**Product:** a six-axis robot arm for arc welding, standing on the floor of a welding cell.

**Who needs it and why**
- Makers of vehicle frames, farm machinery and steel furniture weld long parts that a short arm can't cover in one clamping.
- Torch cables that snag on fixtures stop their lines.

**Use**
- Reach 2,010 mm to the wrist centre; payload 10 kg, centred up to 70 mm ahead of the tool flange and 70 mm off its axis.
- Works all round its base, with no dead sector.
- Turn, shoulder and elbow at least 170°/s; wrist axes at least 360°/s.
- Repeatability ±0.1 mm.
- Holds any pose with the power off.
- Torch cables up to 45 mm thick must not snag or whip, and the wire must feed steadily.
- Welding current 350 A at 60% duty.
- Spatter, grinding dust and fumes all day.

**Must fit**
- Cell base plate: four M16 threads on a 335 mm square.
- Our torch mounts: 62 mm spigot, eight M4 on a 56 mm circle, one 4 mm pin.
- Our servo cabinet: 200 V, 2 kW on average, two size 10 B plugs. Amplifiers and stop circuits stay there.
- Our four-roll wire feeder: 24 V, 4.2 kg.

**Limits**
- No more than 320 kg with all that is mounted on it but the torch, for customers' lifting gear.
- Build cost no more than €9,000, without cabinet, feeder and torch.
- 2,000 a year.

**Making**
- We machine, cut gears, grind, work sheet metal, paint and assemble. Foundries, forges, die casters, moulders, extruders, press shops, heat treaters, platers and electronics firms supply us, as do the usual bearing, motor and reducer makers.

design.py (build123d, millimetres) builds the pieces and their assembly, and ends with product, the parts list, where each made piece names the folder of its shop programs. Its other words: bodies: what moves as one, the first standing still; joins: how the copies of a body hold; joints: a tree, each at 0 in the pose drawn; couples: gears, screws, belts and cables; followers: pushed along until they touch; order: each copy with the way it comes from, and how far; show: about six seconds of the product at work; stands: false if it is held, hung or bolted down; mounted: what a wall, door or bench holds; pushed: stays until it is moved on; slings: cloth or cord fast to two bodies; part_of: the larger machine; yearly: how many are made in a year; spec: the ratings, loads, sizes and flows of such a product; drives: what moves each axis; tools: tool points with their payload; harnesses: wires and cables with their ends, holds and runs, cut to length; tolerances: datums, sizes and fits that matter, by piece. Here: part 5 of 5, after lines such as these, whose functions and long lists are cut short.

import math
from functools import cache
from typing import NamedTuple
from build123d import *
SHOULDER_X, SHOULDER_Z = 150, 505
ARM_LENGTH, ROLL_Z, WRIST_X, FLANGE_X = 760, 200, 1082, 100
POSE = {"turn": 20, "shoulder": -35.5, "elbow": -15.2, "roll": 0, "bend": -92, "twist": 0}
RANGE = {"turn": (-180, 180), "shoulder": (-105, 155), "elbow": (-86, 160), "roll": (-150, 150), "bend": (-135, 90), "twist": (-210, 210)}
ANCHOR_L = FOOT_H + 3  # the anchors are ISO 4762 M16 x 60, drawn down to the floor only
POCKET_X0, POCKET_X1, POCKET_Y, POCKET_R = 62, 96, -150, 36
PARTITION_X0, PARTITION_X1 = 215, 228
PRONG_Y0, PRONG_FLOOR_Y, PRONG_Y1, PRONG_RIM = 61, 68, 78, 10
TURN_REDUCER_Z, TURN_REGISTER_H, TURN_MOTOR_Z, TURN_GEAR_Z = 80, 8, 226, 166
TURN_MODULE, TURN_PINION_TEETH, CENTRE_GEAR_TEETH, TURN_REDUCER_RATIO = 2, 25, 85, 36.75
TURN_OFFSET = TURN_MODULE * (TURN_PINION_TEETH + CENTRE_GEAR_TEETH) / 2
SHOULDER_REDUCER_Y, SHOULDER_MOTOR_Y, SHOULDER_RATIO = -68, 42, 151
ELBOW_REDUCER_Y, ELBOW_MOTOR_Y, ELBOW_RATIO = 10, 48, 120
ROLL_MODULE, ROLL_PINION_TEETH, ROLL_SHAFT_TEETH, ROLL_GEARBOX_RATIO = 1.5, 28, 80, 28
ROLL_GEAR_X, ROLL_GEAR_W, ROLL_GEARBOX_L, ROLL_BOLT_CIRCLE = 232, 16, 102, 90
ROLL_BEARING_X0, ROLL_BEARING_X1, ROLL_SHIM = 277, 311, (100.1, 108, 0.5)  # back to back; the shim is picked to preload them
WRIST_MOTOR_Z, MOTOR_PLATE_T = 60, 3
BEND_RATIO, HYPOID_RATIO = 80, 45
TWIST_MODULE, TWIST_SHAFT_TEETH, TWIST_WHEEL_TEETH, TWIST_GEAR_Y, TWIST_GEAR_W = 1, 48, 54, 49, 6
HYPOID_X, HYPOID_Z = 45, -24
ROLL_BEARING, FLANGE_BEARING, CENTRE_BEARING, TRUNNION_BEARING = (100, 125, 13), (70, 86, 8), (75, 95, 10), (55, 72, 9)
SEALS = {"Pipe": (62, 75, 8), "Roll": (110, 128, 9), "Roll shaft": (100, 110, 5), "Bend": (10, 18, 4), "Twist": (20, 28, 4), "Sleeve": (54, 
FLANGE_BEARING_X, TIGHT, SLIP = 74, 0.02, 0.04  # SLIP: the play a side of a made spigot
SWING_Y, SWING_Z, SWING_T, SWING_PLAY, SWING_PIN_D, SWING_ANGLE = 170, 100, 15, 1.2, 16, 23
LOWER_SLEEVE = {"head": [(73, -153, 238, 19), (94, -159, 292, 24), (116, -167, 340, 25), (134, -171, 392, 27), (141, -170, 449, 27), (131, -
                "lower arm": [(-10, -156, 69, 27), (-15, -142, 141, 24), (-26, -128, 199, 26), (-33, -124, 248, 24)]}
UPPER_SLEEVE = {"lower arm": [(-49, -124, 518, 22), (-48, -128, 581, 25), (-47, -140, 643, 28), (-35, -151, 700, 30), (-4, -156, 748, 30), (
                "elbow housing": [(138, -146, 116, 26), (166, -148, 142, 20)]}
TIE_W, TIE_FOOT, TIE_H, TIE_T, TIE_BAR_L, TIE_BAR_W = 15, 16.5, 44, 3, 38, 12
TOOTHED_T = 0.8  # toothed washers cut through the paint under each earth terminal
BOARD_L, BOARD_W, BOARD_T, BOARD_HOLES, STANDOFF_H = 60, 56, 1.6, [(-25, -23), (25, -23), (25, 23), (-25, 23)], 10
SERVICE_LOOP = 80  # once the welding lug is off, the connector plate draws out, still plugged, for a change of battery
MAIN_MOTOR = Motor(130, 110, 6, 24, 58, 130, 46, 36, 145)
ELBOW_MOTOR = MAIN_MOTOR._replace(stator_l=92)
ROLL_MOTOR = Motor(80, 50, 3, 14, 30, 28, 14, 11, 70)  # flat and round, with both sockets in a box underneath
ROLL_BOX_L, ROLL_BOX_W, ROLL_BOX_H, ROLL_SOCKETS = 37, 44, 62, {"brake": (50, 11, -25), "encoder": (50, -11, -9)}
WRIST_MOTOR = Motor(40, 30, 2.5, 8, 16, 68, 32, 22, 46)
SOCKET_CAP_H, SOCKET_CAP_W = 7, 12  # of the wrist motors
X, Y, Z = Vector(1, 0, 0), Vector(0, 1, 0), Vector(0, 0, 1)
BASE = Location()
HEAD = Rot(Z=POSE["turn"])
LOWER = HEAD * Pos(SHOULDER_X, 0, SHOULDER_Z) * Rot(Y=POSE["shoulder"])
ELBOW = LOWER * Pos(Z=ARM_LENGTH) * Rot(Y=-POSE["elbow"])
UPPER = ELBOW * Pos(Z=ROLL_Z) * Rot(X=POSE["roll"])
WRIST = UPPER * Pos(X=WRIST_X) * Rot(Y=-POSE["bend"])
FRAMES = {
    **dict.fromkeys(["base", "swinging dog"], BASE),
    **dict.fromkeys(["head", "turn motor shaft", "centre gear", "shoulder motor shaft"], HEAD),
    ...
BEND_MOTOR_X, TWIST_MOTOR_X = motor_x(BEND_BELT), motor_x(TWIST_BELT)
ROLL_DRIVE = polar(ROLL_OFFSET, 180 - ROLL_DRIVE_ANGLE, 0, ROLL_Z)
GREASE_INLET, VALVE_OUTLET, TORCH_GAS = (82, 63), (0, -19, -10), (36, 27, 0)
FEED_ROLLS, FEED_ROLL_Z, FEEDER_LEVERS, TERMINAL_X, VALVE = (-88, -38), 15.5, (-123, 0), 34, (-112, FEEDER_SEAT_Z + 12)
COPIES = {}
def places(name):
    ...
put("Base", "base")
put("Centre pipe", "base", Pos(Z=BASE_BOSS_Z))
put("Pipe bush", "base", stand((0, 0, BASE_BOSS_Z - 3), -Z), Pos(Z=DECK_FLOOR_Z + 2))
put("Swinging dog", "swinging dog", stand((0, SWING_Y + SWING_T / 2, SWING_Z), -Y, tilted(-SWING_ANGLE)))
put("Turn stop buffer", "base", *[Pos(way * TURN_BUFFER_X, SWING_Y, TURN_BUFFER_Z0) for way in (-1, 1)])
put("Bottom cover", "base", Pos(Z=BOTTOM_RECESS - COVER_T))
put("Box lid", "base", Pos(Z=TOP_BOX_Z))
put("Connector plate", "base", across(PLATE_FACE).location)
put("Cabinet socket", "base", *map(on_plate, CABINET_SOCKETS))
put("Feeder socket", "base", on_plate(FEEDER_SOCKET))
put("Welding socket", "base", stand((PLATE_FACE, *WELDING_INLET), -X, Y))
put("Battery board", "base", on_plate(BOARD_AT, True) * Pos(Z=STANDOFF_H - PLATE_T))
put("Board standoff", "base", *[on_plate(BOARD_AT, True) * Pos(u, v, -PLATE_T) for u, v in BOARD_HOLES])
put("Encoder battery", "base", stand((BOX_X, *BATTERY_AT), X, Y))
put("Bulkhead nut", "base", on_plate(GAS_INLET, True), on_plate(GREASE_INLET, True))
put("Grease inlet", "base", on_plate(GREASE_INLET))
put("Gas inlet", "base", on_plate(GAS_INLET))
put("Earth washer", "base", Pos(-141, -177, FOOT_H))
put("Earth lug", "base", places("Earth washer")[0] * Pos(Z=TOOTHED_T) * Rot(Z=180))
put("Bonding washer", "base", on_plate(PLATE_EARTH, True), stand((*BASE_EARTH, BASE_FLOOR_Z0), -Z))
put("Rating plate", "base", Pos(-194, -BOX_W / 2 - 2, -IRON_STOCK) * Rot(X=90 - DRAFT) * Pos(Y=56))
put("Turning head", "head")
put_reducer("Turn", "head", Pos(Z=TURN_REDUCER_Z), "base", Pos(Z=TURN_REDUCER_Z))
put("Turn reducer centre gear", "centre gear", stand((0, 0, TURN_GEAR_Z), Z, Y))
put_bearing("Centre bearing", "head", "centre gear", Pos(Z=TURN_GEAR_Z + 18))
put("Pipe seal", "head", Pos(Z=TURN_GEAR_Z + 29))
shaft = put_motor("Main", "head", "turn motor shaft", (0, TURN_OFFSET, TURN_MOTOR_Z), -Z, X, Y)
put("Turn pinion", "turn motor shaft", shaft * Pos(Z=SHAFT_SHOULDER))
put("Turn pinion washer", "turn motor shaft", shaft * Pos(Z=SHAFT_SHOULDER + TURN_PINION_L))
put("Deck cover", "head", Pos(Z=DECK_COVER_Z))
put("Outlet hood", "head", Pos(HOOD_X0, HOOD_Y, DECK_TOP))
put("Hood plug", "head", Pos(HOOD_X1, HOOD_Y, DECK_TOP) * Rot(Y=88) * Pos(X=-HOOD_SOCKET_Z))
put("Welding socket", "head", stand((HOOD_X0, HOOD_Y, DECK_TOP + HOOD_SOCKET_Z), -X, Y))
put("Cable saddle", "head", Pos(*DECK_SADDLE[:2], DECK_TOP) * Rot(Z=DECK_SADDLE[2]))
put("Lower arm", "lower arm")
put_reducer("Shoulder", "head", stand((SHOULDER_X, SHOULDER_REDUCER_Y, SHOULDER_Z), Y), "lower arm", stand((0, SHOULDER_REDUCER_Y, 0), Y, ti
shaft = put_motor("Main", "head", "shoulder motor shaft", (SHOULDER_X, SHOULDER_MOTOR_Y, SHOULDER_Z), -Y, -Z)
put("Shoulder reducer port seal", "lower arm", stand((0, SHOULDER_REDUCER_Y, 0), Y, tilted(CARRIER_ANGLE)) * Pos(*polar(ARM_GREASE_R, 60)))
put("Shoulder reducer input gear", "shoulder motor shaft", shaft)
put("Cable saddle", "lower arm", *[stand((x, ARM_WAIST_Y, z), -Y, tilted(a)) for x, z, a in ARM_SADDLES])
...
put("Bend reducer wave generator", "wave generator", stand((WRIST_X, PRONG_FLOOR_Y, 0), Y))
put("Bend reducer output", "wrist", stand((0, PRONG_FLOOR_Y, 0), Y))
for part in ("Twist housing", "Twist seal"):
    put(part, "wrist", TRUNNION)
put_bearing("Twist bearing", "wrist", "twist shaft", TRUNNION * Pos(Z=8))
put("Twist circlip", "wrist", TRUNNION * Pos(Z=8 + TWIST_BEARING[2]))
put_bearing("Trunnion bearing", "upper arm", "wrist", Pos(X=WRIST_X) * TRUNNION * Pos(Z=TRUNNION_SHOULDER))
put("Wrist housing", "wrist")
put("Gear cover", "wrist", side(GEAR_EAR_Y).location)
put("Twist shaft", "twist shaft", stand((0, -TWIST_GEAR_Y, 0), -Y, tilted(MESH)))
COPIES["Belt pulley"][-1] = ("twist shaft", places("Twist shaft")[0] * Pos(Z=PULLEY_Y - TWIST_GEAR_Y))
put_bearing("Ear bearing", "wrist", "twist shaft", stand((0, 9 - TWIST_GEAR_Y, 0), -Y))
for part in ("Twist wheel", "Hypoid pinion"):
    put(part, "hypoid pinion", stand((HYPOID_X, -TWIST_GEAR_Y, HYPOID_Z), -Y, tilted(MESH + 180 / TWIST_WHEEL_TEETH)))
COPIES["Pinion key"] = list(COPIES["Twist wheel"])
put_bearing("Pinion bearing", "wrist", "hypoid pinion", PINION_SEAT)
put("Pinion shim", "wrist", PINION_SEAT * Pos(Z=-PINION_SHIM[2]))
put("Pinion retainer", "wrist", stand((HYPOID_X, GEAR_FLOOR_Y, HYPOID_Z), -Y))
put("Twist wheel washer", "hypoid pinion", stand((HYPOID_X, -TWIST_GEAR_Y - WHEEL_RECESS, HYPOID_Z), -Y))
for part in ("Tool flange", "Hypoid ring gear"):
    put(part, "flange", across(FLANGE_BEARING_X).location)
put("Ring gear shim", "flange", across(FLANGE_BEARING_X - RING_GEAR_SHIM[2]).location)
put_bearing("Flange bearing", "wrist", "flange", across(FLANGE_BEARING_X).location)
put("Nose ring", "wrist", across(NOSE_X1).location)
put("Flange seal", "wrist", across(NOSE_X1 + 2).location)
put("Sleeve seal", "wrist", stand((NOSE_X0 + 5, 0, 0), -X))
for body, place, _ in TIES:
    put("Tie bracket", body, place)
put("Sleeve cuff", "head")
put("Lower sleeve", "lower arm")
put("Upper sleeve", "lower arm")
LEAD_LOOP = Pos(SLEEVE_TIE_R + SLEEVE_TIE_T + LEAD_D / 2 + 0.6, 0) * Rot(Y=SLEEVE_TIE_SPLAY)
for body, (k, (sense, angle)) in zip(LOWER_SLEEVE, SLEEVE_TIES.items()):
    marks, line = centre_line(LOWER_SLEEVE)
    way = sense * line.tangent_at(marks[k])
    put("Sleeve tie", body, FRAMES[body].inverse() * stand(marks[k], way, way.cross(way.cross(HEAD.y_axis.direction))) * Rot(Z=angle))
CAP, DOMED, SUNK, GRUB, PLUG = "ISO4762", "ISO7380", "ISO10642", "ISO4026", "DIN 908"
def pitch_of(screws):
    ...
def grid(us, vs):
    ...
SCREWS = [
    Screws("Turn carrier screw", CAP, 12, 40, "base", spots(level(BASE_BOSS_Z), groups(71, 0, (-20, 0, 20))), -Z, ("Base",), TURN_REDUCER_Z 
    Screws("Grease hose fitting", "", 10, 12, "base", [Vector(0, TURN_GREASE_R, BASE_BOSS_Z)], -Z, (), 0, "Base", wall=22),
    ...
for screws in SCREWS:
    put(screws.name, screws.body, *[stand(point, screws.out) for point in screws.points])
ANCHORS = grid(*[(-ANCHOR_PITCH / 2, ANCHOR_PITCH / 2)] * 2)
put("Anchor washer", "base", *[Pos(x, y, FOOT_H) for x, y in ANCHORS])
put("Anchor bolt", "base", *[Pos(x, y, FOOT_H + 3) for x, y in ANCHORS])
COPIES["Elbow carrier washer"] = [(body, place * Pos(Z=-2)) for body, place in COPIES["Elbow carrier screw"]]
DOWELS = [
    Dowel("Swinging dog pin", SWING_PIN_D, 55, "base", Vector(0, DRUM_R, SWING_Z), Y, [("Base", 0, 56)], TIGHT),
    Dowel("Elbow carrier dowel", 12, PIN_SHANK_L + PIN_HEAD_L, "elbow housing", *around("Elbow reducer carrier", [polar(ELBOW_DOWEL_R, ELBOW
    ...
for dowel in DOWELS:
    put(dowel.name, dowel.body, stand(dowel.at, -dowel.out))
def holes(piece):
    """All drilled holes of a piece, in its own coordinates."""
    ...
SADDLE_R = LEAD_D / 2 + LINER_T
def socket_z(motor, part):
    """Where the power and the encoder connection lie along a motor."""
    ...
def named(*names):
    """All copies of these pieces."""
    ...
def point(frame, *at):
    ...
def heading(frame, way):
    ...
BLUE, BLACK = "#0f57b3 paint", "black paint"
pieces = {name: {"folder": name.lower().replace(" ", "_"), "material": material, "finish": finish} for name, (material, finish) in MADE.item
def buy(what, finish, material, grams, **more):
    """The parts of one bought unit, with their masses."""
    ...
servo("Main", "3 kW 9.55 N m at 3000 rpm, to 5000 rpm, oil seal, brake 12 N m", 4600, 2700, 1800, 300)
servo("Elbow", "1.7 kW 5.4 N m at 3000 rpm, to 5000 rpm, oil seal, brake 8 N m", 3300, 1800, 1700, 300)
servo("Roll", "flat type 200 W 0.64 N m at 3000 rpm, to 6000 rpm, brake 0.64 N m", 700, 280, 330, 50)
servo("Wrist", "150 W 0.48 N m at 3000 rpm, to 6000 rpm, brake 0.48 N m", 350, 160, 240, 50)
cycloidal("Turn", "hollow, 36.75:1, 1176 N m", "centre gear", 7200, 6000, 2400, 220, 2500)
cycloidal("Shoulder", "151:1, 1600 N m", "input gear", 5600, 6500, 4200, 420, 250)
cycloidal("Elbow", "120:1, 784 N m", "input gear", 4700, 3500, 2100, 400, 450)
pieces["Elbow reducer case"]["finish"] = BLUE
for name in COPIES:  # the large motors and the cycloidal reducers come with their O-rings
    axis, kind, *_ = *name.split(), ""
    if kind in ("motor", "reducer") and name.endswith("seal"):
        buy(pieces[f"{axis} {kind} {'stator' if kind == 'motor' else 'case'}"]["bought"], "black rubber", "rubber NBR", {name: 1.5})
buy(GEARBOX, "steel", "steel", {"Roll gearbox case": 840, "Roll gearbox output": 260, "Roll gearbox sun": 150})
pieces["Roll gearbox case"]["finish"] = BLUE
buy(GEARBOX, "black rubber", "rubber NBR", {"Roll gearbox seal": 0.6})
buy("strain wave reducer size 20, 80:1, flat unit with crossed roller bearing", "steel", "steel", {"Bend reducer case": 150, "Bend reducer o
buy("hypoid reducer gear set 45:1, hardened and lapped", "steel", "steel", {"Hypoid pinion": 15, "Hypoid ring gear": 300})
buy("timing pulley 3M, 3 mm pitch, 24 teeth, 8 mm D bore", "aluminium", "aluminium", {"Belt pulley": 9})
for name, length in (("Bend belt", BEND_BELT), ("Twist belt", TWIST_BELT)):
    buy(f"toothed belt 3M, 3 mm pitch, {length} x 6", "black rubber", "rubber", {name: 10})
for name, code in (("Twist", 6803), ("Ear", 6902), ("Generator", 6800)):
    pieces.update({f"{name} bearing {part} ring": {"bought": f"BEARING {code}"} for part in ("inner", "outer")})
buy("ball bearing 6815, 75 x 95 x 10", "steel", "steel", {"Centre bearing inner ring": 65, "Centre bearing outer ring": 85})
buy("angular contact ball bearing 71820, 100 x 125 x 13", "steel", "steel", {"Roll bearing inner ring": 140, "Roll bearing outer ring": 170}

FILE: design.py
buy("sealed ball bearing 6811-2RS, 55 x 72 x 9", "steel", "steel", {"Trunnion bearing inner ring": 37, "Trunnion bearing outer ring": 46})
buy("double row angular contact ball bearing 30/8, 8 x 22 x 11", "steel", "steel", {"Pinion bearing inner ring": 6, "Pinion bearing outer ring": 14})
buy("crossed roller bearing 70 x 86 x 8", "steel", "steel", {"Flange bearing inner ring": 45, "Flange bearing outer ring": 55})
for name, size in SEALS.items():
    buy("oil seal {} x {} x {}".format(*size), "black rubber", "rubber NBR", {f"{name} seal": round(size[0] * size[2] / 25)})
buy("circlip DIN 472 26 x 1.2", "blackened steel", "spring steel", {"Twist circlip": 1.5}, flexible=True)
buy("shaft end washer 34 x 9 x 4", "blackened steel", "steel", {"Turn pinion washer": 26})
buy("shaft end washer 22 x 5.5 x 2", "blackened steel", "steel", {"Roll pinion washer": 6})
buy("countersunk shaft end washer 12 for M3", "blackened steel", "steel", {"Twist wheel washer": 1.4})
buy("shim ring 100 x 108 x 0.5", "steel", "steel", {"Roll shim": 5})
buy("shim ring DIN 988 16 x 22 x 0.2", "steel", "steel", {"Pinion shim": 0.3})
buy("shim ring 70 x 75 x 0.2", "steel", "steel", {"Ring gear shim": 0.9})
buy("shim ring 16 x 19 x 0.5", "steel", "steel", {"Generator shim": 0.3})
buy("hardened washer ISO 7089 M10, 300 HV", "blackened steel", "steel", {"Elbow carrier washer": 3.6})
buy("toothed lock washer DIN 6798 M8", "zinc steel", "spring steel", {"Earth washer": 0.7})
buy("toothed lock washer DIN 6798 M5", "zinc steel", "spring steel", {"Bonding washer": 0.3})
buy("polyurethane buffer 25 x 34, 95 Shore A", "black rubber", "polyurethane rubber", {"Turn stop buffer": 20})
STOPPER = "steel stopper block {} with a bonded 3 mm face of polyurethane, 95 Shore A"
buy(STOPPER.format("24 x 20 x 16"), "zinc steel", "steel", {"Shoulder stop block": 45})
buy(STOPPER.format("24 x 20 x 16"), "black rubber", "polyurethane rubber", {"Shoulder stop buffer": 1.1})
buy(STOPPER.format("30 x 26 x 11"), BLUE, "steel", {"Elbow stop block": 56})
buy(STOPPER.format("30 x 26 x 11"), BLUE, "polyurethane rubber", {"Elbow stop buffer": 1})
buy("cable protection bush for a 56 mm bore", "black plastic", "PA6", {"Pipe bush": 7})
buy("slit rubber cable sleeve 22 x 24 x 26", "black rubber", "rubber EPDM", {"Saddle liner": 2.5})
buy("double-loop cable tie 4.8 x 300, heat-stabilised", "black plastic", "PA6", {"Sleeve tie": 2})
for name, length in (("Sleeve cuff", 130), ("Lower sleeve", 470), ("Upper sleeve", 520)):
    buy(f"wrap-round cable sleeve of spatter-proof cloth with a hook-and-loop seam, 60 x {length}", "#c4c2bc fabric", "fabric", {name: length / 10}, flexible=True)
buy("sponge rubber edge seal, self-adhesive, flame retardant", "black rubber", "rubber EPDM", {"Guard seal": 3})
buy("rubber blanking plug for a 28 mm hole", "black rubber", "rubber EPDM", {"Hood plug": 5})
buy("rubber blanking plug for a 6.6 mm hole", "black rubber", "rubber EPDM", {"Fork plug": 0.5})
buy("sealing screw M5 x 5, button head with NBR O-ring", "steel", "stainless steel", {"Wrist grease plug": 1.7})
pieces.update({pin.name: {"bought": f"ISO2338 {pin.d}x{pin.length}"} for pin in DOWELS})
buy("diamond locating pin 12 x 45, shank s6, head e7, hardened and ground", "steel", "steel", {"Elbow carrier dowel": 34})
buy("grease nipple DIN 71412 M6", BLUE, "steel", {"Grease nipple": 3})
for name, what in (("Gas inlet", "push-in bulkhead fitting"), ("Grease inlet", "bulkhead grease nipple")):
    buy(f"{what} M10 for 6 mm hose", "brass", "brass", {name: 20}, threads=[{"male": True, "d": 10, "pitch": 1.5, "from": [0, 0, 0], "to": [0, 0, -12]}])
buy("straight push-in fitting M10 for 6 mm tube", "brass", "brass", {"Grease hose fitting": 14})
pieces["Bulkhead nut"] = {"bought": "ISO4035 M10"}
buy("parallel key DIN 6885 B 2 x 2, cut to 4", "steel", "steel", {"Pinion key": 0.12})
buy("heavy-duty bulkhead socket 10 B, modular, 8 crimp contacts 400 V 25 A, 16 of 400 V 16 A, 12 of 160 V 10 A and two earth terminals, coded", "aluminium", "aluminium", {"Cabinet socket": 170})
buy("round flange socket, 8 contacts 10 A", "aluminium", "aluminium", {"Feeder socket": 35})
buy("insulated welding feed-through 400 A with M10 stud", "black plastic", "brass", {"Welding socket": 90})
buy("lithium battery pack 3.6 V 4 Ah with a 0.25 A fuse, in a closed holder", "grey plastic", "ABS", {"Encoder battery": 50})
buy("earth terminal lug M8", "brass", "brass", {"Earth lug": 20})
FEEDER = {"Feeder frame": 1550, "Feeder motor": 1700, "Feeder terminal": 400, "Feeder outlet": 160, "Feeder roll": 75, "Feeder lever": 16, "Feeder knob": 5}
buy("welding feeder drive unit 24 V 80 W with four rolls, insulated, 400 A", "black plastic", "aluminium", FEEDER)
for part, metal in (("frame", "aluminium"), ("terminal", "brass"), ("roll", "steel")):
    pieces[f"Feeder {part}"] |= {"finish": metal, "material": metal}
for part in ("lever", "knob", "outlet"):
    pieces[f"Feeder {part}"]["material"] = "PA6"
buy("solenoid gas valve 24 V 5 W", "brass", "brass", {"Gas valve body": 130, "Gas valve coil": 90})
pieces["Gas valve coil"]["finish"] = "dark grey plastic"
pieces["Board standoff"] = {"bought": f"STANDOFF M3x{STANDOFF_H}"}
pieces["Anchor washer"] = {"bought": "ISO7089 M16", "finish": "blackened steel"}
buy("floor anchor screw M16 with socket head", "blackened steel", "steel", {"Anchor bolt": 85}, hosted=True,  # they go into the base plate of the cell
    threads=[{"male": True, "d": 16, "pitch": 2, "from": [0, 0, 0], "to": [0, 0, -ANCHOR_L]}])

PAINTED_OVER = ["Box lid screw", "Deck cover screw", "Hood screw", "Shoulder carrier screw", "Arm grease plug", "Duct cover screw", "Cheek cover screw",
                "Gear cover screw", "Fork cover screw", "Dome screw", "Spare port plug", "Roll grease plug", "Buffer screw, thread lock"]
for s in SCREWS:
    finish = BLUE if s.name in PAINTED_OVER else "blackened steel"
    if s.standard == PLUG:
        buy("screw plug DIN 908 M10 x 1 with captive NBR sealing ring", finish, "steel", {s.name: 8})
    if s.standard in (CAP, DOMED, SUNK, GRUB):
        pieces[s.name] = {"bought": f"{s.standard} M{s.d}x{s.length}", "finish": finish}
    else:
        pieces[s.name]["threads"] = [{"male": True, "d": s.d, "pitch": pitch_of(s), "from": [0, 0, 0], "to": [0, 0, -s.length]}]
for name, piece in pieces.items():
    tapped = [h for h in holes(name) if h.kind == "tapped"] if "grams" in piece else []
    if tapped:
        piece["threads"] = [{"male": False, "d": h.d, "pitch": h.pitch, "from": list(h.at), "to": list(h.at - h.out * h.depth)} for h in tapped]

bodies = {body: [f"{name}-{k + 1}" for name, copies in COPIES.items() for k, (on, _) in enumerate(copies) if on == body] for body in FRAMES}


def hinge(name, on, moves, at, axis):
    joint = {"name": name, "type": "hinge", "on": on, "moves": moves, "at": point(FRAMES[moves], *at), "axis": heading(FRAMES[moves], axis)}
    return joint | ({"range": [round(end - POSE[name], 1) for end in RANGE[name]]} if name in RANGE else {})


joints = [
    hinge("turn", "base", "head", (0, 0, TURN_REDUCER_Z + 36), Z),
    hinge("shoulder", "head", "lower arm", (0, SHOULDER_REDUCER_Y + 36, 0), Y),
    hinge("elbow", "lower arm", "elbow housing", (0, ELBOW_REDUCER_Y - 40, 0), -Y),
    hinge("roll", "elbow housing", "upper arm", ((ROLL_BEARING_X0 + ROLL_BEARING_X1 + ROLL_BEARING[2]) / 2, 0, 0), X),
    hinge("bend", "upper arm", "wrist", (0, 0, 0), -Y),
    hinge("twist", "wrist", "flange", (FLANGE_BEARING_X + 4, 0, 0), X),
    hinge("turn input", "head", "centre gear", (0, 0, TURN_GEAR_Z), Z),
    hinge("turn rotor", "head", "turn motor shaft", (0, TURN_OFFSET, TURN_MOTOR_Z), Z),
    hinge("shoulder rotor", "head", "shoulder motor shaft", (SHOULDER_X, SHOULDER_MOTOR_Y, SHOULDER_Z), Y),
    hinge("elbow rotor", "elbow housing", "elbow motor shaft", (0, ELBOW_MOTOR_Y, 0), -Y),
    hinge("roll input", "elbow housing", "roll pinion", (PARTITION_X0, *ROLL_DRIVE), X),
    hinge("roll rotor", "elbow housing", "roll motor shaft", (PARTITION_X0 - ROLL_GEARBOX_L, *ROLL_DRIVE), X),
    hinge("bend input", "upper arm", "wave generator", (WRIST_X, PRONG_FLOOR_Y, 0), -Y),
    hinge("bend rotor", "upper arm", "bend motor shaft", (BEND_MOTOR_X, PRONG_FLOOR_Y, WRIST_MOTOR_Z), -Y),
    hinge("twist pinion", "wrist", "hypoid pinion", (HYPOID_X, -TWIST_GEAR_Y, HYPOID_Z), -Y),
    hinge("twist input", "wrist", "twist shaft", (0, -TWIST_GEAR_Y, 0), -Y),
    hinge("twist rotor", "upper arm", "twist motor shaft", (TWIST_MOTOR_X, -PRONG_FLOOR_Y, WRIST_MOTOR_Z), -Y),
    hinge("turn stop", "base", "swinging dog", (0, SWING_Y, SWING_Z), -Y) | {"range": [0, 2 * SWING_ANGLE]},
]


def couple(follows, drive, follower, driver, **how):
    return {"follows": follows, "drive": drive, "between": [c if "-" in c else f"{c}-1" for c in (follower, driver)], **how}


couples = [
    couple("turn input", "turn", "Turn reducer centre gear", "Turn reducer crankshaft", ratio=TURN_REDUCER_RATIO, unit=True),
    couple("turn rotor", "turn input", "Turn pinion", "Turn reducer centre gear", ratio=-CENTRE_GEAR_TEETH / TURN_PINION_TEETH),
    couple("shoulder rotor", "shoulder", "Shoulder reducer input gear", "Shoulder reducer crankshaft", ratio=SHOULDER_RATIO, unit=True),
    couple("elbow rotor", "elbow", "Elbow reducer input gear", "Elbow reducer crankshaft", ratio=ELBOW_RATIO, unit=True),
    couple("roll input", "roll", "Roll pinion", "Roll shaft", ratio=-ROLL_SHAFT_TEETH / ROLL_PINION_TEETH),
    couple("roll rotor", "roll input", "Roll gearbox sun", "Roll gearbox output", ratio=ROLL_GEARBOX_RATIO, unit=True),
    couple("bend input", "bend", "Bend reducer wave generator", "Bend reducer output", ratio=-BEND_RATIO, unit=True),
    couple("bend rotor", "bend input", "Belt pulley-1", "Belt pulley-2", belt="Bend belt-1"),
    couple("twist pinion", "twist", "Hypoid pinion", "Hypoid ring gear", ratio=HYPOID_RATIO, unit=True),
    couple("twist input", "twist pinion", "Twist shaft", "Twist wheel", ratio=-TWIST_WHEEL_TEETH / TWIST_SHAFT_TEETH),
    couple("twist rotor", "twist input", "Belt pulley-3", "Belt pulley-4", belt="Twist belt-1"),
]


def drive(joint, motor, k, rated, peak, speed):
    return {"joint": joint, "by": [f"{motor} motor stator-{k}", f"{motor} motor rotor-{k}"], "rated": rated, "peak": peak, "speed": speed, "brake": True}


drives = [drive("turn", "Main", 1, 950, 2500, 197), drive("shoulder", "Main", 2, 1200, 3200, 190), drive("elbow", "Elbow", 1, 540, 1400, 210),
          drive("roll", "Roll", 1, 35, 100, 410), drive("bend", "Wrist", 1, 22, 51, 410), drive("twist", "Wrist", 2, 10, 28, 610) | {"with": "bend"}]

PRESSED = [("Centre pipe", "Base"), ("Pipe seal", "Turning head"), ("Centre bearing outer ring", "Turning head"), ("Centre bearing inner ring", "Turn reducer centre gear"),
           ("Board standoff", "Connector plate"), ("Pipe bush", "Centre pipe"), ("Turn stop buffer", "Base"), ("Hood plug", "Outlet hood"), ("Fork plug", "Fork"),
           ("Roll bearing inner ring", "Roll shaft"), ("Roll seal", "Roll ring"), ("Roll shaft seal", "Elbow housing"), ("Bend seal", "Bend cap"), ("Twist seal", "Twist housing"), ("Flange seal", "Nose ring"), ("Sleeve seal", "Wrist housing"),
           ("Generator bearing inner ring", "Bend reducer wave generator"), ("Trunnion bearing inner ring", "Twist housing"), *{pin.name: pin.seats[-1][0] for pin in DOWELS}.items(),
           ("Roll ring", "Elbow housing"), ("Ear bearing inner ring", "Twist shaft"), ("Pinion bearing outer ring", "Wrist housing"),
           ("Pinion bearing inner ring", "Hypoid pinion"), ("Twist bearing outer ring", "Twist housing"), ("Twist bearing inner ring", "Twist shaft"), ("Twist wheel", "Hypoid pinion"),
           ("Roll gearbox sun", "Roll motor rotor")]  # the last is a keyed clamping hub inside the gearbox
joins = [[copy, f"{seat}-1", "press"] for name, seat in PRESSED for copy in named(name)]
joins += [["Roll bearing outer ring-1", "Elbow housing-1", "press"], ["Roll bearing outer ring-2", "Roll ring-1", "press"],
          ["Guard seal-1", "Motor guard-1", "glue"], ["Rating plate-1", "Base-1", "glue"],
          *[[f"{axis} stop buffer-{k}", f"{axis} stop block-{k}", "glue"] for axis in ("Shoulder", "Elbow") for k in (1, 2)],  # they come bonded
          ["Sleeve cuff-1", "Sleeve tie-1", "tie"], ["Lower sleeve-1", "Sleeve tie-2", "tie"],
          *[[f"{cloth}-1", f"Tie bracket-{k}", "tie"] for cloth, k in (("Sleeve cuff", 3), ("Lower sleeve", 5), ("Upper sleeve", 6), ("Upper sleeve", 8))]]


def fit(frame, way, travel, *what):
    """A step of assembly: whole pieces, single copies or a group."""
    return {"put": [c for w in what for c in (named(w) if w in COPIES else [w])], "from": heading(frame, way), "travel": travel}


def thread_in(frame, what, *moves):
    """A step with several straight moves, from the place outward."""
    return {"put": [what], "path": [point(Location((0, 0, 0), frame.orientation), *move) for move in moves]}


def first(*what):
    return {"put": named(*what)}


def tighten(name, which=None):
    """A step for each set of screws of that name."""
    steps, done = [], 0
    for k, s in enumerate(s for s in SCREWS if s.name == name):
        if which is None or k in which:
            steps.append(fit(FRAMES[s.body], s.out, s.length + s.sink + 2, *named(name)[done:done + len(s.points)]))
        done += len(s.points)
    return steps


def drive_in(name):
    """A step for each dowel of that name."""
    return [fit(FRAMES[pin.body], pin.out, pin.length + 2, copy) for copy, pin in zip(named(name), (pin for pin in DOWELS if pin.name == name))]


def motor(name, k=1):
    return [f"{name} motor {part}-{k}" for part in ("stator", "rotor", "brake", "encoder", "seal") if f"{name} motor {part}" in COPIES]


def reducer(name):
    return [f"{name} reducer {part}" for part in ("case", "carrier", "discs", "crankshaft", "case seal", "carrier seal", "port seal") if f"{name} reducer {part}" in COPIES]


def bearing(name, k=1):
    return [f"{name} bearing {part} ring-{k}" for part in ("inner", "outer")]


def group(name, *steps):
    return {"group": name, "steps": list(steps)}


order = [
    first("Base"), fit(BASE, -Z, 220, "Centre pipe"), fit(BASE, -Z, 80, "Pipe bush-1"), fit(BASE, Z, 30, "Pipe bush-2"),
    fit(BASE, Z, 100, "Turn stop buffer"), fit(BASE, Z, 140, "Swinging dog"), *drive_in("Swinging dog pin"),
    fit(BASE, -Z, 80, "Tie bracket-1"), *tighten("Tie bracket screw", (0,)), fit(BASE, -Z, 80, "Bonding washer-2"), *tighten("Bonding screw", (1,)),
    group("centre gear", first("Turn reducer centre gear"), fit(HEAD, Z, 30, *bearing("Centre"))),
    group("head", first("Turning head"), fit(HEAD, -Z, 100, "Pipe seal"), fit(HEAD, -Z, 100, "@centre gear"),
          fit(HEAD, -Z, 120, *reducer("Turn")), *tighten("Turn case screw"),
          {"put": ["Tie bracket-2"], "path": [point(HEAD, -45, 30, 5), [0, 0, 130]]}, fit(HEAD, Z, 130, "Tie bracket-3", "Tie bracket-4"), *tighten("Tie bracket screw", (1, 2, 3))),
    fit(BASE, Z, 220, "@head"), *tighten("Turn carrier screw"), *tighten("Grease hose fitting"), *tighten("Turn grease plug"), *tighten("Spare port plug"),
    group("turn motor", {"put": motor("Main")}, fit(HEAD, -Z, 60, "Turn pinion"), fit(HEAD, -Z, 20, "Turn pinion washer"), *tighten("Turn pinion screw, thread lock")),
    fit(HEAD, Z, 520, "@turn motor"), *tighten("Turn motor screw"),
    fit(HEAD, -Y, 260, *reducer("Shoulder")), *tighten("Shoulder case screw"), fit(HEAD, -Y, 200, "Shoulder stop dog"), *tighten("Shoulder dog screw"),
    group("shoulder motor", {"put": motor("Main", 2)}, fit(HEAD, -Y, 60, "Shoulder reducer input gear"), *tighten("Shoulder gear screw, thread lock")),
    fit(HEAD, Y, 260, "@shoulder motor"), *tighten("Shoulder motor screw"), *tighten("Shoulder grease plug"),
    group("lower arm", first("Lower arm"), fit(LOWER, Y, 30, "Shoulder stop block", "Shoulder stop buffer"), *tighten("Buffer screw, thread lock", (0, 1))),
    fit(HEAD, -Y, 200, "@lower arm"), *tighten("Shoulder carrier screw"),
    fit(LOWER, -Y, 100, "Tie bracket-5", "Tie bracket-6"), *tighten("Tie bracket screw", (4, 5)),
    fit(LOWER, Y, 120, *reducer("Elbow")), *tighten("Elbow case screw"), *tighten("Arm grease plug"),
    group("roll shaft", first("Roll shaft"), *drive_in("Roll stop dog")),
    group("elbow", first("Elbow housing"), fit(ELBOW, -Y, 90, "Elbow stop block", "Elbow stop buffer"), *tighten("Buffer screw, thread lock", (2, 3)),
          fit(ELBOW, X, 100, "Roll shaft seal"), fit(ELBOW, X, 100, "@roll shaft"), *drive_in("Roll stop pin"), fit(ELBOW, X, 60, *bearing("Roll")),
          fit(ELBOW, X, 50, "Roll ring"), *tighten("Roll ring screw"), fit(ELBOW, X, 40, *bearing("Roll", 2)), fit(ELBOW, X, 20, "Roll shim"),
          fit(ELBOW, X, 30, "Roll flange"), fit(ELBOW, X, 30, "Roll seal"), fit(ELBOW, X, 50, "Extension"), *tighten("Roll shaft screw"), *tighten("Roll grease plug"),
          fit(ELBOW, -X, 100, "Tie bracket-7"), fit(ELBOW, -Y, 20, "Tie bracket-8"), *tighten("Tie bracket screw", (6, 7))),
    fit(ELBOW, Y, 150, "@elbow"), fit(ELBOW, Y, 30, "Elbow carrier washer"), *tighten("Elbow carrier screw"), *drive_in("Elbow carrier dowel"),
    group("elbow motor", {"put": motor("Elbow")}, fit(ELBOW, -Y, 60, "Elbow reducer input gear"), *tighten("Elbow gear screw, thread lock")),
    fit(ELBOW, Y, 170, "@elbow motor"), *tighten("Elbow motor screw"), *tighten("Elbow grease plug"),
    fit(UPPER, X, 40, "Fork"), *tighten("Fork screw"), fit(UPPER, -Y, 25, "Fork plug-1", "Fork plug-2"), fit(UPPER, Y, 25, "Fork plug-3", "Fork plug-4"),
    group("pinion", first("Hypoid pinion"), fit(WRIST, -Y, 25, *bearing("Pinion")), fit(places("Pinion key")[0], X, 12, "Pinion key")),
    group("output", first("Tool flange"), fit(WRIST, -X, 60, *bearing("Flange")), fit(WRIST, -X, 60, "Ring gear shim"), fit(WRIST, -X, 60, "Hypoid ring gear"), *tighten("Ring gear screw")),
    group("wrist", first("Wrist housing"), fit(WRIST, -Y, 25, "Pinion shim"), fit(WRIST, -Y, 45, "@pinion"), fit(WRIST, -Y, 20, "Pinion retainer"), *tighten("Pinion retaining screw, thread lock"),
          fit(WRIST, -Y, 20, "Twist wheel"), fit(WRIST, -Y, 10, "Twist wheel washer"), *tighten("Twist wheel screw, thread lock"), fit(WRIST, X, 70, "@output"),
          fit(WRIST, X, 30, "Nose ring"), *tighten("Nose ring screw"), fit(WRIST, X, 20, "Flange seal"), fit(WRIST, -X, 90, "Sleeve seal"),
          fit(WRIST, -Y, 20, "Gear cover"), *tighten("Gear cover screw"), *tighten("Grease nipple"), *tighten("Wrist grease plug", (1,))),
    fit(WRIST, X, 140, "@wrist"), fit(UPPER, Y, 60, "Generator shim"),
    group("bend reducer", first("Bend reducer case", "Bend reducer output", "Bend reducer wave generator"), fit(UPPER, -Y, 15, *bearing("Generator")), fit(UPPER, Y, 25, *bearing("Generator", 2))),
    fit(UPPER, Y, 60, "@bend reducer"), *tighten("Bend output screw"), fit(UPPER, Y, 30, "Bend cap"), *tighten("Bend case screw"), fit(UPPER, Y, 20, "Bend seal"), *tighten("Wrist grease plug", (0,)),
    group("twist cartridge", first("Twist housing"), fit(UPPER, Y, 15, "Twist seal"), fit(UPPER, -Y, 25, *bearing("Twist")),
          fit(UPPER, -Y, 15, "Twist circlip"), fit(UPPER, Y, 45, "Twist shaft"), fit(UPPER, Y, 15, *bearing("Ear"))),
    fit(UPPER, -Y, 60, "@twist cartridge"), *tighten("Twist housing screw"), *drive_in("Twist housing dowel"), fit(UPPER, -Y, 30, *bearing("Trunnion")),
    *[step for k, way in enumerate((Y, -Y)) for step in (
        group(f"wrist motor {k + 1}", {"put": motor("Wrist", k + 1)}, fit(UPPER, way, 25, f"Motor plate-{k + 1}"), *tighten("Wrist motor screw, thread lock", (k,))),
        fit(UPPER, way, 150, f"@wrist motor {k + 1}"), *tighten("Motor plate screw, thread lock", (k,)),
        fit(UPPER, way, 20, f"Belt pulley-{2 * k + 1}", f"Belt pulley-{2 * k + 2}"))],
    *tighten("Pulley screw, thread lock"),
    {"put": named("Bend belt", "Twist belt"), "in_place": "wound"},  # endless: each goes on with its pulleys and is tensioned at the motor plate's slots
    group("roll gearbox", first("Roll gearbox case", "Roll gearbox output", "Roll gearbox sun", "Roll gearbox seal"), fit(ELBOW, X, 30, "Roll pinion"),
          fit(ELBOW, X, 20, "Roll pinion washer"), *tighten("Roll pinion screw, thread lock")),
    fit(ELBOW, -X, 160, "@roll gearbox"), *tighten("Roll jack screw, thread lock"), *tighten("Roll gearbox screw"),
    fit(UPPER, -X, 640, "Guide tube"), thread_in(ELBOW, "Back cover-1", (-38, 0, 0), (0, 0, 220)), *tighten("Back cover screw"),
    fit(ELBOW, -X, 40, "Guide collar"), *tighten("Guide collar screw"), *tighten("Guide tube screw, thread lock"),
    fit(ELBOW, -X, 40, "Roll motor adapter"), *tighten("Roll adapter screw"), fit(ELBOW, -X, 80, *motor("Roll")), fit(ELBOW, -X, 90, "Roll motor screw"),
    fit(ELBOW, -X, 220, "Feeder bracket"), *tighten("Feeder bracket screw, thread lock"),
    group("feeder", first(*FEEDER), *tighten("Feeder motor screw")),
    fit(ELBOW, -X, 300, "@feeder"), *tighten("Feeder screw, thread lock"),
    {"put": named("Gas valve body", "Gas valve coil"), "from": heading(ELBOW, -X), "travel": 120}, *tighten("Gas valve screw"),
    group("connector plate", first("Connector plate"), fit(BASE, -X, 20, "Board standoff"), fit(BASE, X, 20, "Battery board"), *tighten("Board screw"),
          fit(BASE, X, 30, "Encoder battery"), *tighten("Battery screw"), fit(BASE, -X, 40, "Cabinet socket", "Feeder socket", "Welding socket-1"),
          *tighten("Cabinet socket screw"), *tighten("Feeder socket screw"), *tighten("Welding inlet screw"), fit(BASE, -X, 25, "Gas inlet", "Grease inlet"), fit(BASE, X, 25, "Bulkhead nut"),
          fit(BASE, X, 20, "Bonding washer-1"), *tighten("Bonding screw", (0,))),
    fit(BASE, -X, 60, "@connector plate"), *tighten("Connector plate screw"),
    group("deck cover", first("Deck cover"), fit(HEAD, Z, 20, "Outlet hood"), *tighten("Hood screw"), fit(HEAD, -X, 120, "Welding socket-2"), *tighten("Welding outlet screw"),
          fit(HEAD, X, 20, "Hood plug")),
    fit(HEAD, -X, 220, "@deck cover"), *tighten("Deck cover screw"),
    fit(BASE, -X, 100, "Box lid"), *tighten("Box lid screw"), fit(BASE, -Z, 20, "Bottom cover"), *tighten("Bottom cover screw"),
    {"put": named("Lower sleeve", "Upper sleeve"), "in_place": "tied"}, {"put": named("Sleeve cuff"), "in_place": "tied"}, fit(ELBOW, -Y, 80, "Dome cover"), *tighten("Dome screw"),
    fit(UPPER, Z, 30, "Duct cover"), *tighten("Duct cover screw"), fit(UPPER, -Y, 30, "Cheek cover-1", "Right fork cover"), fit(UPPER, Y, 30, "Cheek cover-2", "Left fork cover"),
    *tighten("Cheek cover screw"), *tighten("Fork cover screw"),
    group("guard", first("Motor guard"), fit(UPPER, Z, 100, "Guard seal")), thread_in(UPPER, "@guard", (30, 0, -6.5), (20, 0, -200)), *tighten("Motor guard screw"),
    fit(HEAD, (-1, -1, 1), 250, "Saddle liner-1"), {"put": ["Cable saddle-1"], "path": [[0, 0, 30], [0, -250, 0]]}, {"put": named("Deck saddle screw"), "path": [[0, 0, 30], [0, -250, 0]]},
    fit(LOWER, -Y, 40, "Saddle liner-2", "Saddle liner-3"), fit(LOWER, -Y, 40, "Cable saddle-2", "Cable saddle-3"), *tighten("Arm saddle screw"),
    {"put": named("Sleeve tie"), "in_place": "tied"},
    fit(BASE, -Y, 90, "Rating plate"), fit(BASE, -Y, 40, "Earth washer"), fit(BASE, -Y, 40, "Earth lug"), *tighten("Earth screw"),
    *[{"put": [f"Anchor {part}-{k + 1}"], "path": [[0, 0, ANCHOR_L + 5], [0, y, 0]]} for k, (_, y) in enumerate(ANCHORS) for part in ("washer", "bolt")],
]

# ================================================================ wiring
# The amplifiers, the brake outputs and the two-channel stop circuit are in the cabinet; the wiring ends at the connector plate.
# Rail                      source                  current                      reaches
# 200 V, three phases x 6   six servo amplifiers    17, 17, 10, 1.6, 1.5, 1.5 A  each motor: power socket, U V W and earth, 4, 1.5 or 0.5 mm2
# 24 V brakes x 6           six brake outputs       0.5 A (main), 0.3 A (wrist)  each brake: power socket, a pair of 0.5 mm2; a stop cuts both rails
# 5 V encoders              cabinet supply          0.6 A                        signal socket, battery board, a screened cable with the data pair to each encoder
# 3.6 V encoder back-up     lithium pack            under 1 mA                   battery board, the third pair of each encoder cable
# earth and screens         cabinet earth           none                         power socket, connector plate and base; the screens through the battery board's standoffs
# 24 V feeder and gas valve welding supply          4 A and 0.2 A                feeder socket, a pair to each
# welding current           welding supply          350 A at 60% duty            feed-through, inner lead, outlet hood, outer lead, feeder terminal
AXES = {"S": ("Main", 0, 17), "L": ("Main", 1, 17), "U": ("Elbow", 0, 10), "R": ("Roll", 0, 1.6), "B": ("Wrist", 0, 1.5), "T": ("Wrist", 1, 1.5)}
MOTORS = {"Main": MAIN_MOTOR, "Elbow": ELBOW_MOTOR, "Roll": ROLL_MOTOR, "Wrist": WRIST_MOTOR}
MOTOR_PLUGS = {130: ("M23 6", "M12 8"), 80: ("M12 power 6", "M8 8"), 40: ("Micro-Fit 2x3", "JST GH 7")}  # sealed, but for those inside the fork's closed motor bay

ENCODER_CORES = [("+5V", "red", 0.1), ("GND", "black", 0.1), ("VBAT", "orange", 0.001), ("GND", "white", 0.001), ("{}_D+", "blue", 0.02), ("{}_D-", "violet", 0.02), ("FG", "screen", 0)]
SIGNAL_PINS = [("+5V", "red", 0.6), ("GND", "black", 0.6), *[(net.format(axis), colour, amps) for axis in AXES for net, colour, amps in ENCODER_CORES[4:6]], ("FG", "grey", 0)]
WELDING_AMPS = 270  # the lasting current that heats as 350 A at 60% duty does


def end(piece, by, at, out, k=0, **more):
    """An end on a copy; at and out are in the piece's coordinates."""
    place = places(piece)[k]
    return {"on": f"{piece}-{k + 1}", "by": by, "at": point(place, *at), "out": heading(place, out),
            **{word: heading(place, value) if isinstance(value, Vector) else value for word, value in more.items()}}


def hold(frame, at, way, tie=None):
    return {"at": point(frame, *at), "along": heading(frame, way), **({"tie": tie} if tie else {})}


def led(frame, *points):
    return [point(frame, *at) for at in points]


def through(sleeve_rows):
    return [point(FRAMES[body], *at) for body, line in sleeve_rows.items() for *at, _ in line]


def contacts(k, count):
    return {str(pin): point(places("Cabinet socket")[k], u, v, -14) for pin, (u, v) in enumerate(sorted(grid(range(-30, 31, 6), (-9, -3, 3, 9)), key=lambda p: abs(p[0]))[:count], 1)}


ends = {
    "power": end("Cabinet socket", "ferrule", (0, 0, -14), -Z, pins=contacts(0, 38)),  # crimp contacts, on an even grid
    "feeder socket": end("Feeder socket", "solder", (0, 0, -12), -Z, row=X, pitch=4),
    "gas in": end("Gas inlet", "fitting", (0, 0, -16), -Z),
    "plate earth": end("Bonding washer", "ring M5", (0, 0, TOOTHED_T), Y, row=Z),
    "base earth": end("Bonding washer", "ring M5", (0, 0, TOOTHED_T), -X, 1, row=Z),
    "weld in": end("Welding socket", "ring M10", (0, 0, -22), Y, row=-Z),
    "weld out": end("Welding socket", "ring M10", (0, 0, -10), Y, 1, row=-Z),
    "feed motor": end("Feeder motor", "spade 4.8", (-25, 37, -4), X, row=Y, pitch=9, after="Gas valve screw-2"),
    "valve": end("Gas valve coil", "spade 4.8", (-32, 12, 8), Y, row=X, pitch=9, after="Gas valve screw-2"),
    "gas out": end("Gas valve body", "fitting", (26, -8, 7), X, after="Gas valve screw-2"),
}
wires, cables = [], []
for n, (axis, (name, k, amps)) in enumerate(AXES.items()):
    size = MOTORS[name]
    large, mouth = size.square > 100, size.square / 2
    for part, word, plug, way in zip(("brake", "encoder"), ("power", "encoder"), MOTOR_PLUGS[size.square], (1, -1)):
        z = socket_z(size, part)
        if large:
            ends[f"{axis} {word}"] = end(f"{name} motor {part}", plug, (mouth + 10, 0, z), X, k, keyed=f"coded {axis}")
        elif name == "Roll":
            ends[f"{axis} {word}"] = end("Roll motor stator", plug, ROLL_SOCKETS[part], Z, after="Roll motor screw-4")
        else:
            at = mouth + SOCKET_CAP_H / 2, way * (1 + SOCKET_CAP_W / 2) + SOCKET_CAP_W / 2 * (-1) ** k, z
            ends[f"{axis} {word}"] = end(f"{name} motor {part}", plug, at, (-1) ** k * Y, k, row=Z, keyed=f"marked {axis}")
    ends[f"{axis} port"] = {"board": "Battery board-1", "ref": f"J{n + 2}", "keyed": f"marked {axis}"}
    gauge = "4 mm2 PTFE" if amps > 10 else "1.5 mm2 PTFE" if large else "0.5 mm2 PTFE"
    cores = [("U", f"{gauge} red", amps), ("V", f"{gauge} white", amps), ("W", f"{gauge} blue", amps), ("PE", f"{gauge} green-yellow", 0),
             *[(f"BRAKE{pole}", "0.5 mm2 PTFE black", 0.5 if large else 0.3) for pole in "+-"]]
    wires += [[net if net == "PE" else f"{axis}_{net}", f"power.{6 * n + pin}", f"{axis} power.{pin}", kind, current] for pin, (net, kind, current) in enumerate(cores, 1)]
    cables.append({"kind": "6x0.14 screened twisted-pair robot cable", "d": 4.6, "from": f"{axis} port", "to": f"{axis} encoder",
                   "cores": [[net.format(axis), str(pin), str(pin), colour, current] for pin, (net, colour, current) in enumerate(ENCODER_CORES, 1)]})
wires += [["FEED+", "feeder socket.1", "feed motor.1", "0.75 mm2 PTFE brown", 4], ["FEED-", "feeder socket.2", "feed motor.2", "0.75 mm2 PTFE grey", 4],
          ["VALVE+", "feeder socket.3", "valve.1", "0.5 mm2 PTFE brown", 0.2], ["VALVE-", "feeder socket.4", "valve.2", "0.5 mm2 PTFE grey", 0.2],
          ["PE", "power.37", "plate earth.1", "4 mm2 flex green-yellow", 0], ["PE", "power.38", "base earth.1", "4 mm2 flex green-yellow", 0],
          *[["WELD", "weld in.1", "weld out.1", "25 mm2 silicone black", WELDING_AMPS / 4]] * 4]  # four cores in one lug bear the turn's twist
cables.append({"kind": "PU hose 6x4", "d": 6, "from": "gas in", "to": "gas out"})


def covered(cover, *via):
    return {"via": list(via), "cover": cover}


def saddle(k):
    place = places("Cable saddle")[k]
    return {"by": f"Saddle liner-{k + 1}", **hold(place, (0, 0, SADDLE_R), Y)}


def tied(k, radius, end_of_bar):
    """A tie round a bundle and one end of a tie bracket's bar."""
    return hold(places("Tie bracket")[k - 1], (-radius, end_of_bar * (TIE_BAR_L / 2 - 4), TIE_H - TIE_BAR_W), Y, f"Tie bracket-{k}")


def atop(k, end_of_bar):
    """The same with the bundle on the bar's upper edge."""
    return hold(places("Tie bracket")[k - 1], (TIE_T / 2, end_of_bar * (TIE_BAR_L / 2 - 4), TIE_H + 9), (0, 1, 0.1 * end_of_bar), f"Tie bracket-{k}")


harnesses = [
    {"name": "Internal harness", "after": "Twist belt-1", "ends": ends, "wires": wires, "cables": cables,
     "holds": {
         "box": hold(BASE, (-200, 0, 34), X), "base": tied(1, 13, 1), "deck": tied(2, 13, -1), "motors": tied(4, 9, -1),
         "pocket": hold(HEAD, (POCKET_X0 + 14, POCKET_Y - 3, 246), (0.4, -0.1, 1), "Tie bracket-3"), "arm low": atop(5, 1), "arm high": atop(6, -1),
         "dome": tied(8, -9 - TIE_T, 1), "inside": hold(ELBOW, (188, -100, 176), Y),
         "roll in": hold(ELBOW, (184, -17, 242), (1, 0.2, -0.2), "Tie bracket-7"), "roll out": hold(UPPER, (596, 0, 52), X, "Extension-1"),
         "wrist": hold(UPPER, (670, 0, 40), X), "feeder": hold(ELBOW, (8, -44.5, 150), -X, "Feeder bracket-1") | {"after": "Gas valve screw-2"}},
     "runs": [
         covered("sleeve", "power", 175 + SERVICE_LOOP, *led(BASE, (-270, -88, 100), (-226, -90, 76), (-252, -70, 32), (-254, -24, 28)), "box"),
         covered("sleeve", "feeder socket", 170 + SERVICE_LOOP, *led(BASE, (-270, 98, 112), (-218, 96, 96), (-226, 66, 54), (-244, 24, 44)), "box"),
         ["gas in", 170 + SERVICE_LOOP, *led(BASE, (-262, 96, 30), (-238, 68, 18), (-284, 40, 18), (-268, 4, 18)), "box"], ["weld in", 175, "box"],
         *[[f"{axis} port", 150 + SERVICE_LOOP, *led(BASE, (-258, 14, 102), (-232, -22, 102), (-262, -44, 76), (-262, -12, 50)), "box"] for axis in AXES],
         ["box", 62, "base"], ["power", 76, "plate earth"], ["box", 90, "base earth"],
         # Through the turn axis the wires lie loose, and they rise on in a free loop inside the upright.
         ["base", 830, *led(BASE, (-40, 0, 28), (0, 0, 70), (0, 0, 200)), *led(HEAD, (-3, 0, 300), (36, -6, 350), (76, -16, 322), (80, -24, 262), (46, -52, 232), (-20, -50, 232)), "deck"],
         covered("sleeve", "deck", 405, *led(HEAD, (-100, -148, 238), (-148, -100, 236), (-160, 20, 228), (-130, 90, 240)), "weld out"),
         covered("conduit 15", "deck", 466, *led(HEAD, (-30, -130, 252), (20, -85, 250), (95, -20, 255), (112, 15, 305)), "motors"),
         *[covered("sleeve", "motors", length, *led(HEAD, *points), name) for name, length, points in (
             ("S power", 170, [(150, 120, 325), (180, 112, 360)]), ("S encoder", 240, [(160, 140, 340), (175, 125, 400)]),
             ("L power", 165, [(130, 160, 310)]), ("L encoder", 225, [(122, 190, 315), (145, 234, 345)]))],
         covered("sleeve", "deck", 203, *led(HEAD, (-25, -160, 228), (30, -156, 222)), "pocket"),
         covered("grey sleeve", "pocket", 474, *through(LOWER_SLEEVE)[1:-2], "arm low", 365, "arm high", 416, *through(UPPER_SLEEVE)[2:-2], "dome"),
         covered("sleeve", "dome", 88, "inside"),
         *[covered("sleeve", "inside", length, *led(ELBOW, (185, -30, 158), (175, -2, 118), (166, 40, 88), at), name) for name, length, at in (
             ("U power", 330, (150, 125, 112)), ("U encoder", 395, (145, 165, 112)))],
         *[covered("sleeve", "inside", length, *led(ELBOW, (165, y, 178)), name) for name, length, y in (("R power", 94, -62), ("R encoder", 92, -72))],
         covered("sleeve", "inside", 220, *led(ELBOW, (170, -62, 164), (135, -58, 160), (70, -46, 152)), "feeder"),
         ["feeder", 100, *led(ELBOW, (-30, -45, 135)), "gas out"],
         covered("sleeve", "feeder", 170, *led(ELBOW, (-90, -44, 160), (-135, -46, 158)), "valve"),
         covered("sleeve", "feeder", 185, *led(ELBOW, (40, -30, 162), (36, 20, 165), (0, 38, 190)), "feed motor"),
         ["inside", 165, *led(ELBOW, (175, -58, 180), (150, -44, 205), (163, -32, 238)), "roll in"],
         covered("spiral", "roll in", 446, *led(UPPER, (225, -14, 31), (330, -10, 32), (420, -6, 42), (520, 0, 48)), "roll out"),
         ["roll out", 78, "wrist"],
         *[covered("sleeve", "wrist", length, *led(UPPER, (722, y, 37)), name) for name, length, y in (
             ("B encoder", 110, -32), ("B power", 71, -10), ("T power", 133, 6), ("T encoder", 134, 16))],
     ]},
    {"name": "Signal lead", "after": "Bulkhead nut-1", "runs": [covered("twisted", "socket", 55, "board")],
     "ends": {"socket": end("Cabinet socket", "ferrule", (0, 0, -14), -Z, 1, pins=contacts(1, len(SIGNAL_PINS))), "board": {"board": "Battery board-1", "ref": "J1"}},
     "wires": [[net, f"socket.{pin}", f"board.{pin}", f"AWG24 {colour}", amps] for pin, (net, colour, amps) in enumerate(SIGNAL_PINS, 1)]},
    {"name": "Battery lead", "after": "Bulkhead nut-1", "runs": [["battery", 60, "board"]],
     "ends": {"battery": end("Encoder battery", "lead", (0, 0, 17), Z, row=X, pitch=3), "board": {"board": "Battery board-1", "ref": "J8"}},
     "wires": [["BAT1", "battery.1", "board.1", "AWG26 red", 0.001], ["GND", "battery.2", "board.2", "AWG26 black", 0.001]]},
    {"name": "Grease hose", "after": "Twist belt-1", "cables": [{"kind": "PU hose 6x4", "d": 6, "from": "inlet", "to": "reducer"}],
     "ends": {"inlet": end("Grease inlet", "fitting", (0, 0, -16), -Z), "reducer": end("Grease hose fitting", "fitting", (0, 0, 14), Z)},
     "runs": [["inlet", 385 + SERVICE_LOOP, *led(BASE, (-270, 90, 75), (-225, 58, 35), (-140, 52, 22), (-84, 84, 18), (-46, 124, 16), (-2, 106, 14)), "reducer"]]},
    {"name": "Torch gas hose", "after": "Gas valve screw-2", "cables": [{"kind": "PU hose 6x4", "d": 6, "from": "valve", "to": "torch"}],
     "ends": {"valve": end("Gas valve body", "fitting", VALVE_OUTLET, -Z), "torch": end("Feeder terminal", "fitting", TORCH_GAS, Y)},
     "runs": [["valve", 280, *led(ELBOW, (-108, 30, 109), (-70, 58, 122), (0, 66, 152), (32, 60, 192)), "torch"]]},
    {"name": "Welding lead",  # four fine-stranded cores in one jacket, crimped together at both ends
     "ends": {"hood": end("Welding socket", "screw", (0, 0, 16), (-0.7, 0, 1), 1), "feeder": end("Feeder terminal", "screw", (TERMINAL_X - 6, -44, -7), (-1, -0.3, 0.1))},
     "holds": {"deck": saddle(0), "low": saddle(1), "high": saddle(2),
               **{f"tie {k}": {"by": f"Sleeve tie-{k}", **hold(place * LEAD_LOOP, (0, 0, 0), Z)} for k, place in enumerate(places("Sleeve tie"), 1)}},
     "runs": [covered("sleeve", "hood", 265, *led(HEAD, (-196, 10, 300), (-165, -70, 294)), "deck",
                      398, *led(HEAD, (-76, -196, 286), (-18, -258, 240), (30, -266, 231), (76, -248, 242), (108, -218, 282)), "tie 1",
                      330, *led(HEAD, (134, -218, 395), (138, -230, 450), (126, -228, 505), (96, -208, 564)), "tie 2", 123, "low", 222, "high",
                      600, *led(LOWER, (-56, -185, 553), (-66, -210, 621), (-84, -236, 689), (-96, -246, 755), (-80, -236, 812), (-47, -198, 868), (-4, -136, 908)), "feeder")],
     "wires": [["WELD", "hood.1", "feeder.1", "25 mm2 silicone 600 V black", WELDING_AMPS / 4]] * 4},
]


def to(seconds, **angles):
    return {"move": {axis: round(angle - POSE[axis], 1) for axis, angle in angles.items()}, "seconds": seconds}


product = {
    "name": "Six-axis arc welding robot arm",
    "yearly": 2000,
    "pieces": pieces,
    "bodies": bodies,
    "joins": joins,
    "joints": joints,
    "couples": couples,
    "followers": [{"joint": "turn stop", "between": ["Swinging dog-1", "Turning head-1"], "pushed": True}],
    "slings": [["Lower sleeve-1", "head", "lower arm"], ["Upper sleeve-1", "lower arm", "elbow housing"]],
    "drives": drives,
    "tools": [{"on": "Tool flange-1", "at": point(WRIST, FLANGE_X, 0, 0), "payload_kg": 10}],
    "harnesses": harnesses,
    "order": order,
    # The dowel holes are reamed through both pieces once their screws are tight.
    "tolerances": {"together": [["Twist housing", "Wrist housing"]]},
    "show": [
        to(1.6, turn=-30, shoulder=32, elbow=4, roll=45, bend=-62, twist=-110),
        to(1.2, turn=0, shoulder=20, elbow=-11, roll=0, bend=-45, twist=0) | {"steady": True},
        to(1.2, turn=30, shoulder=32, elbow=4, roll=-45, bend=-62, twist=110) | {"steady": True},
        to(0.7, turn=40, shoulder=10, elbow=10, roll=-20, bend=-30, twist=60),
        to(1.4, **POSE),
    ],
    "stands": False,
    "mounted": ["Base-1"],
    "part_of": "arc welding cell",
    "spec": {"grams": 285000, "volts": 200, "watts": 2000},  # 280 kg, and 5 kg of feeder and welding lead
}
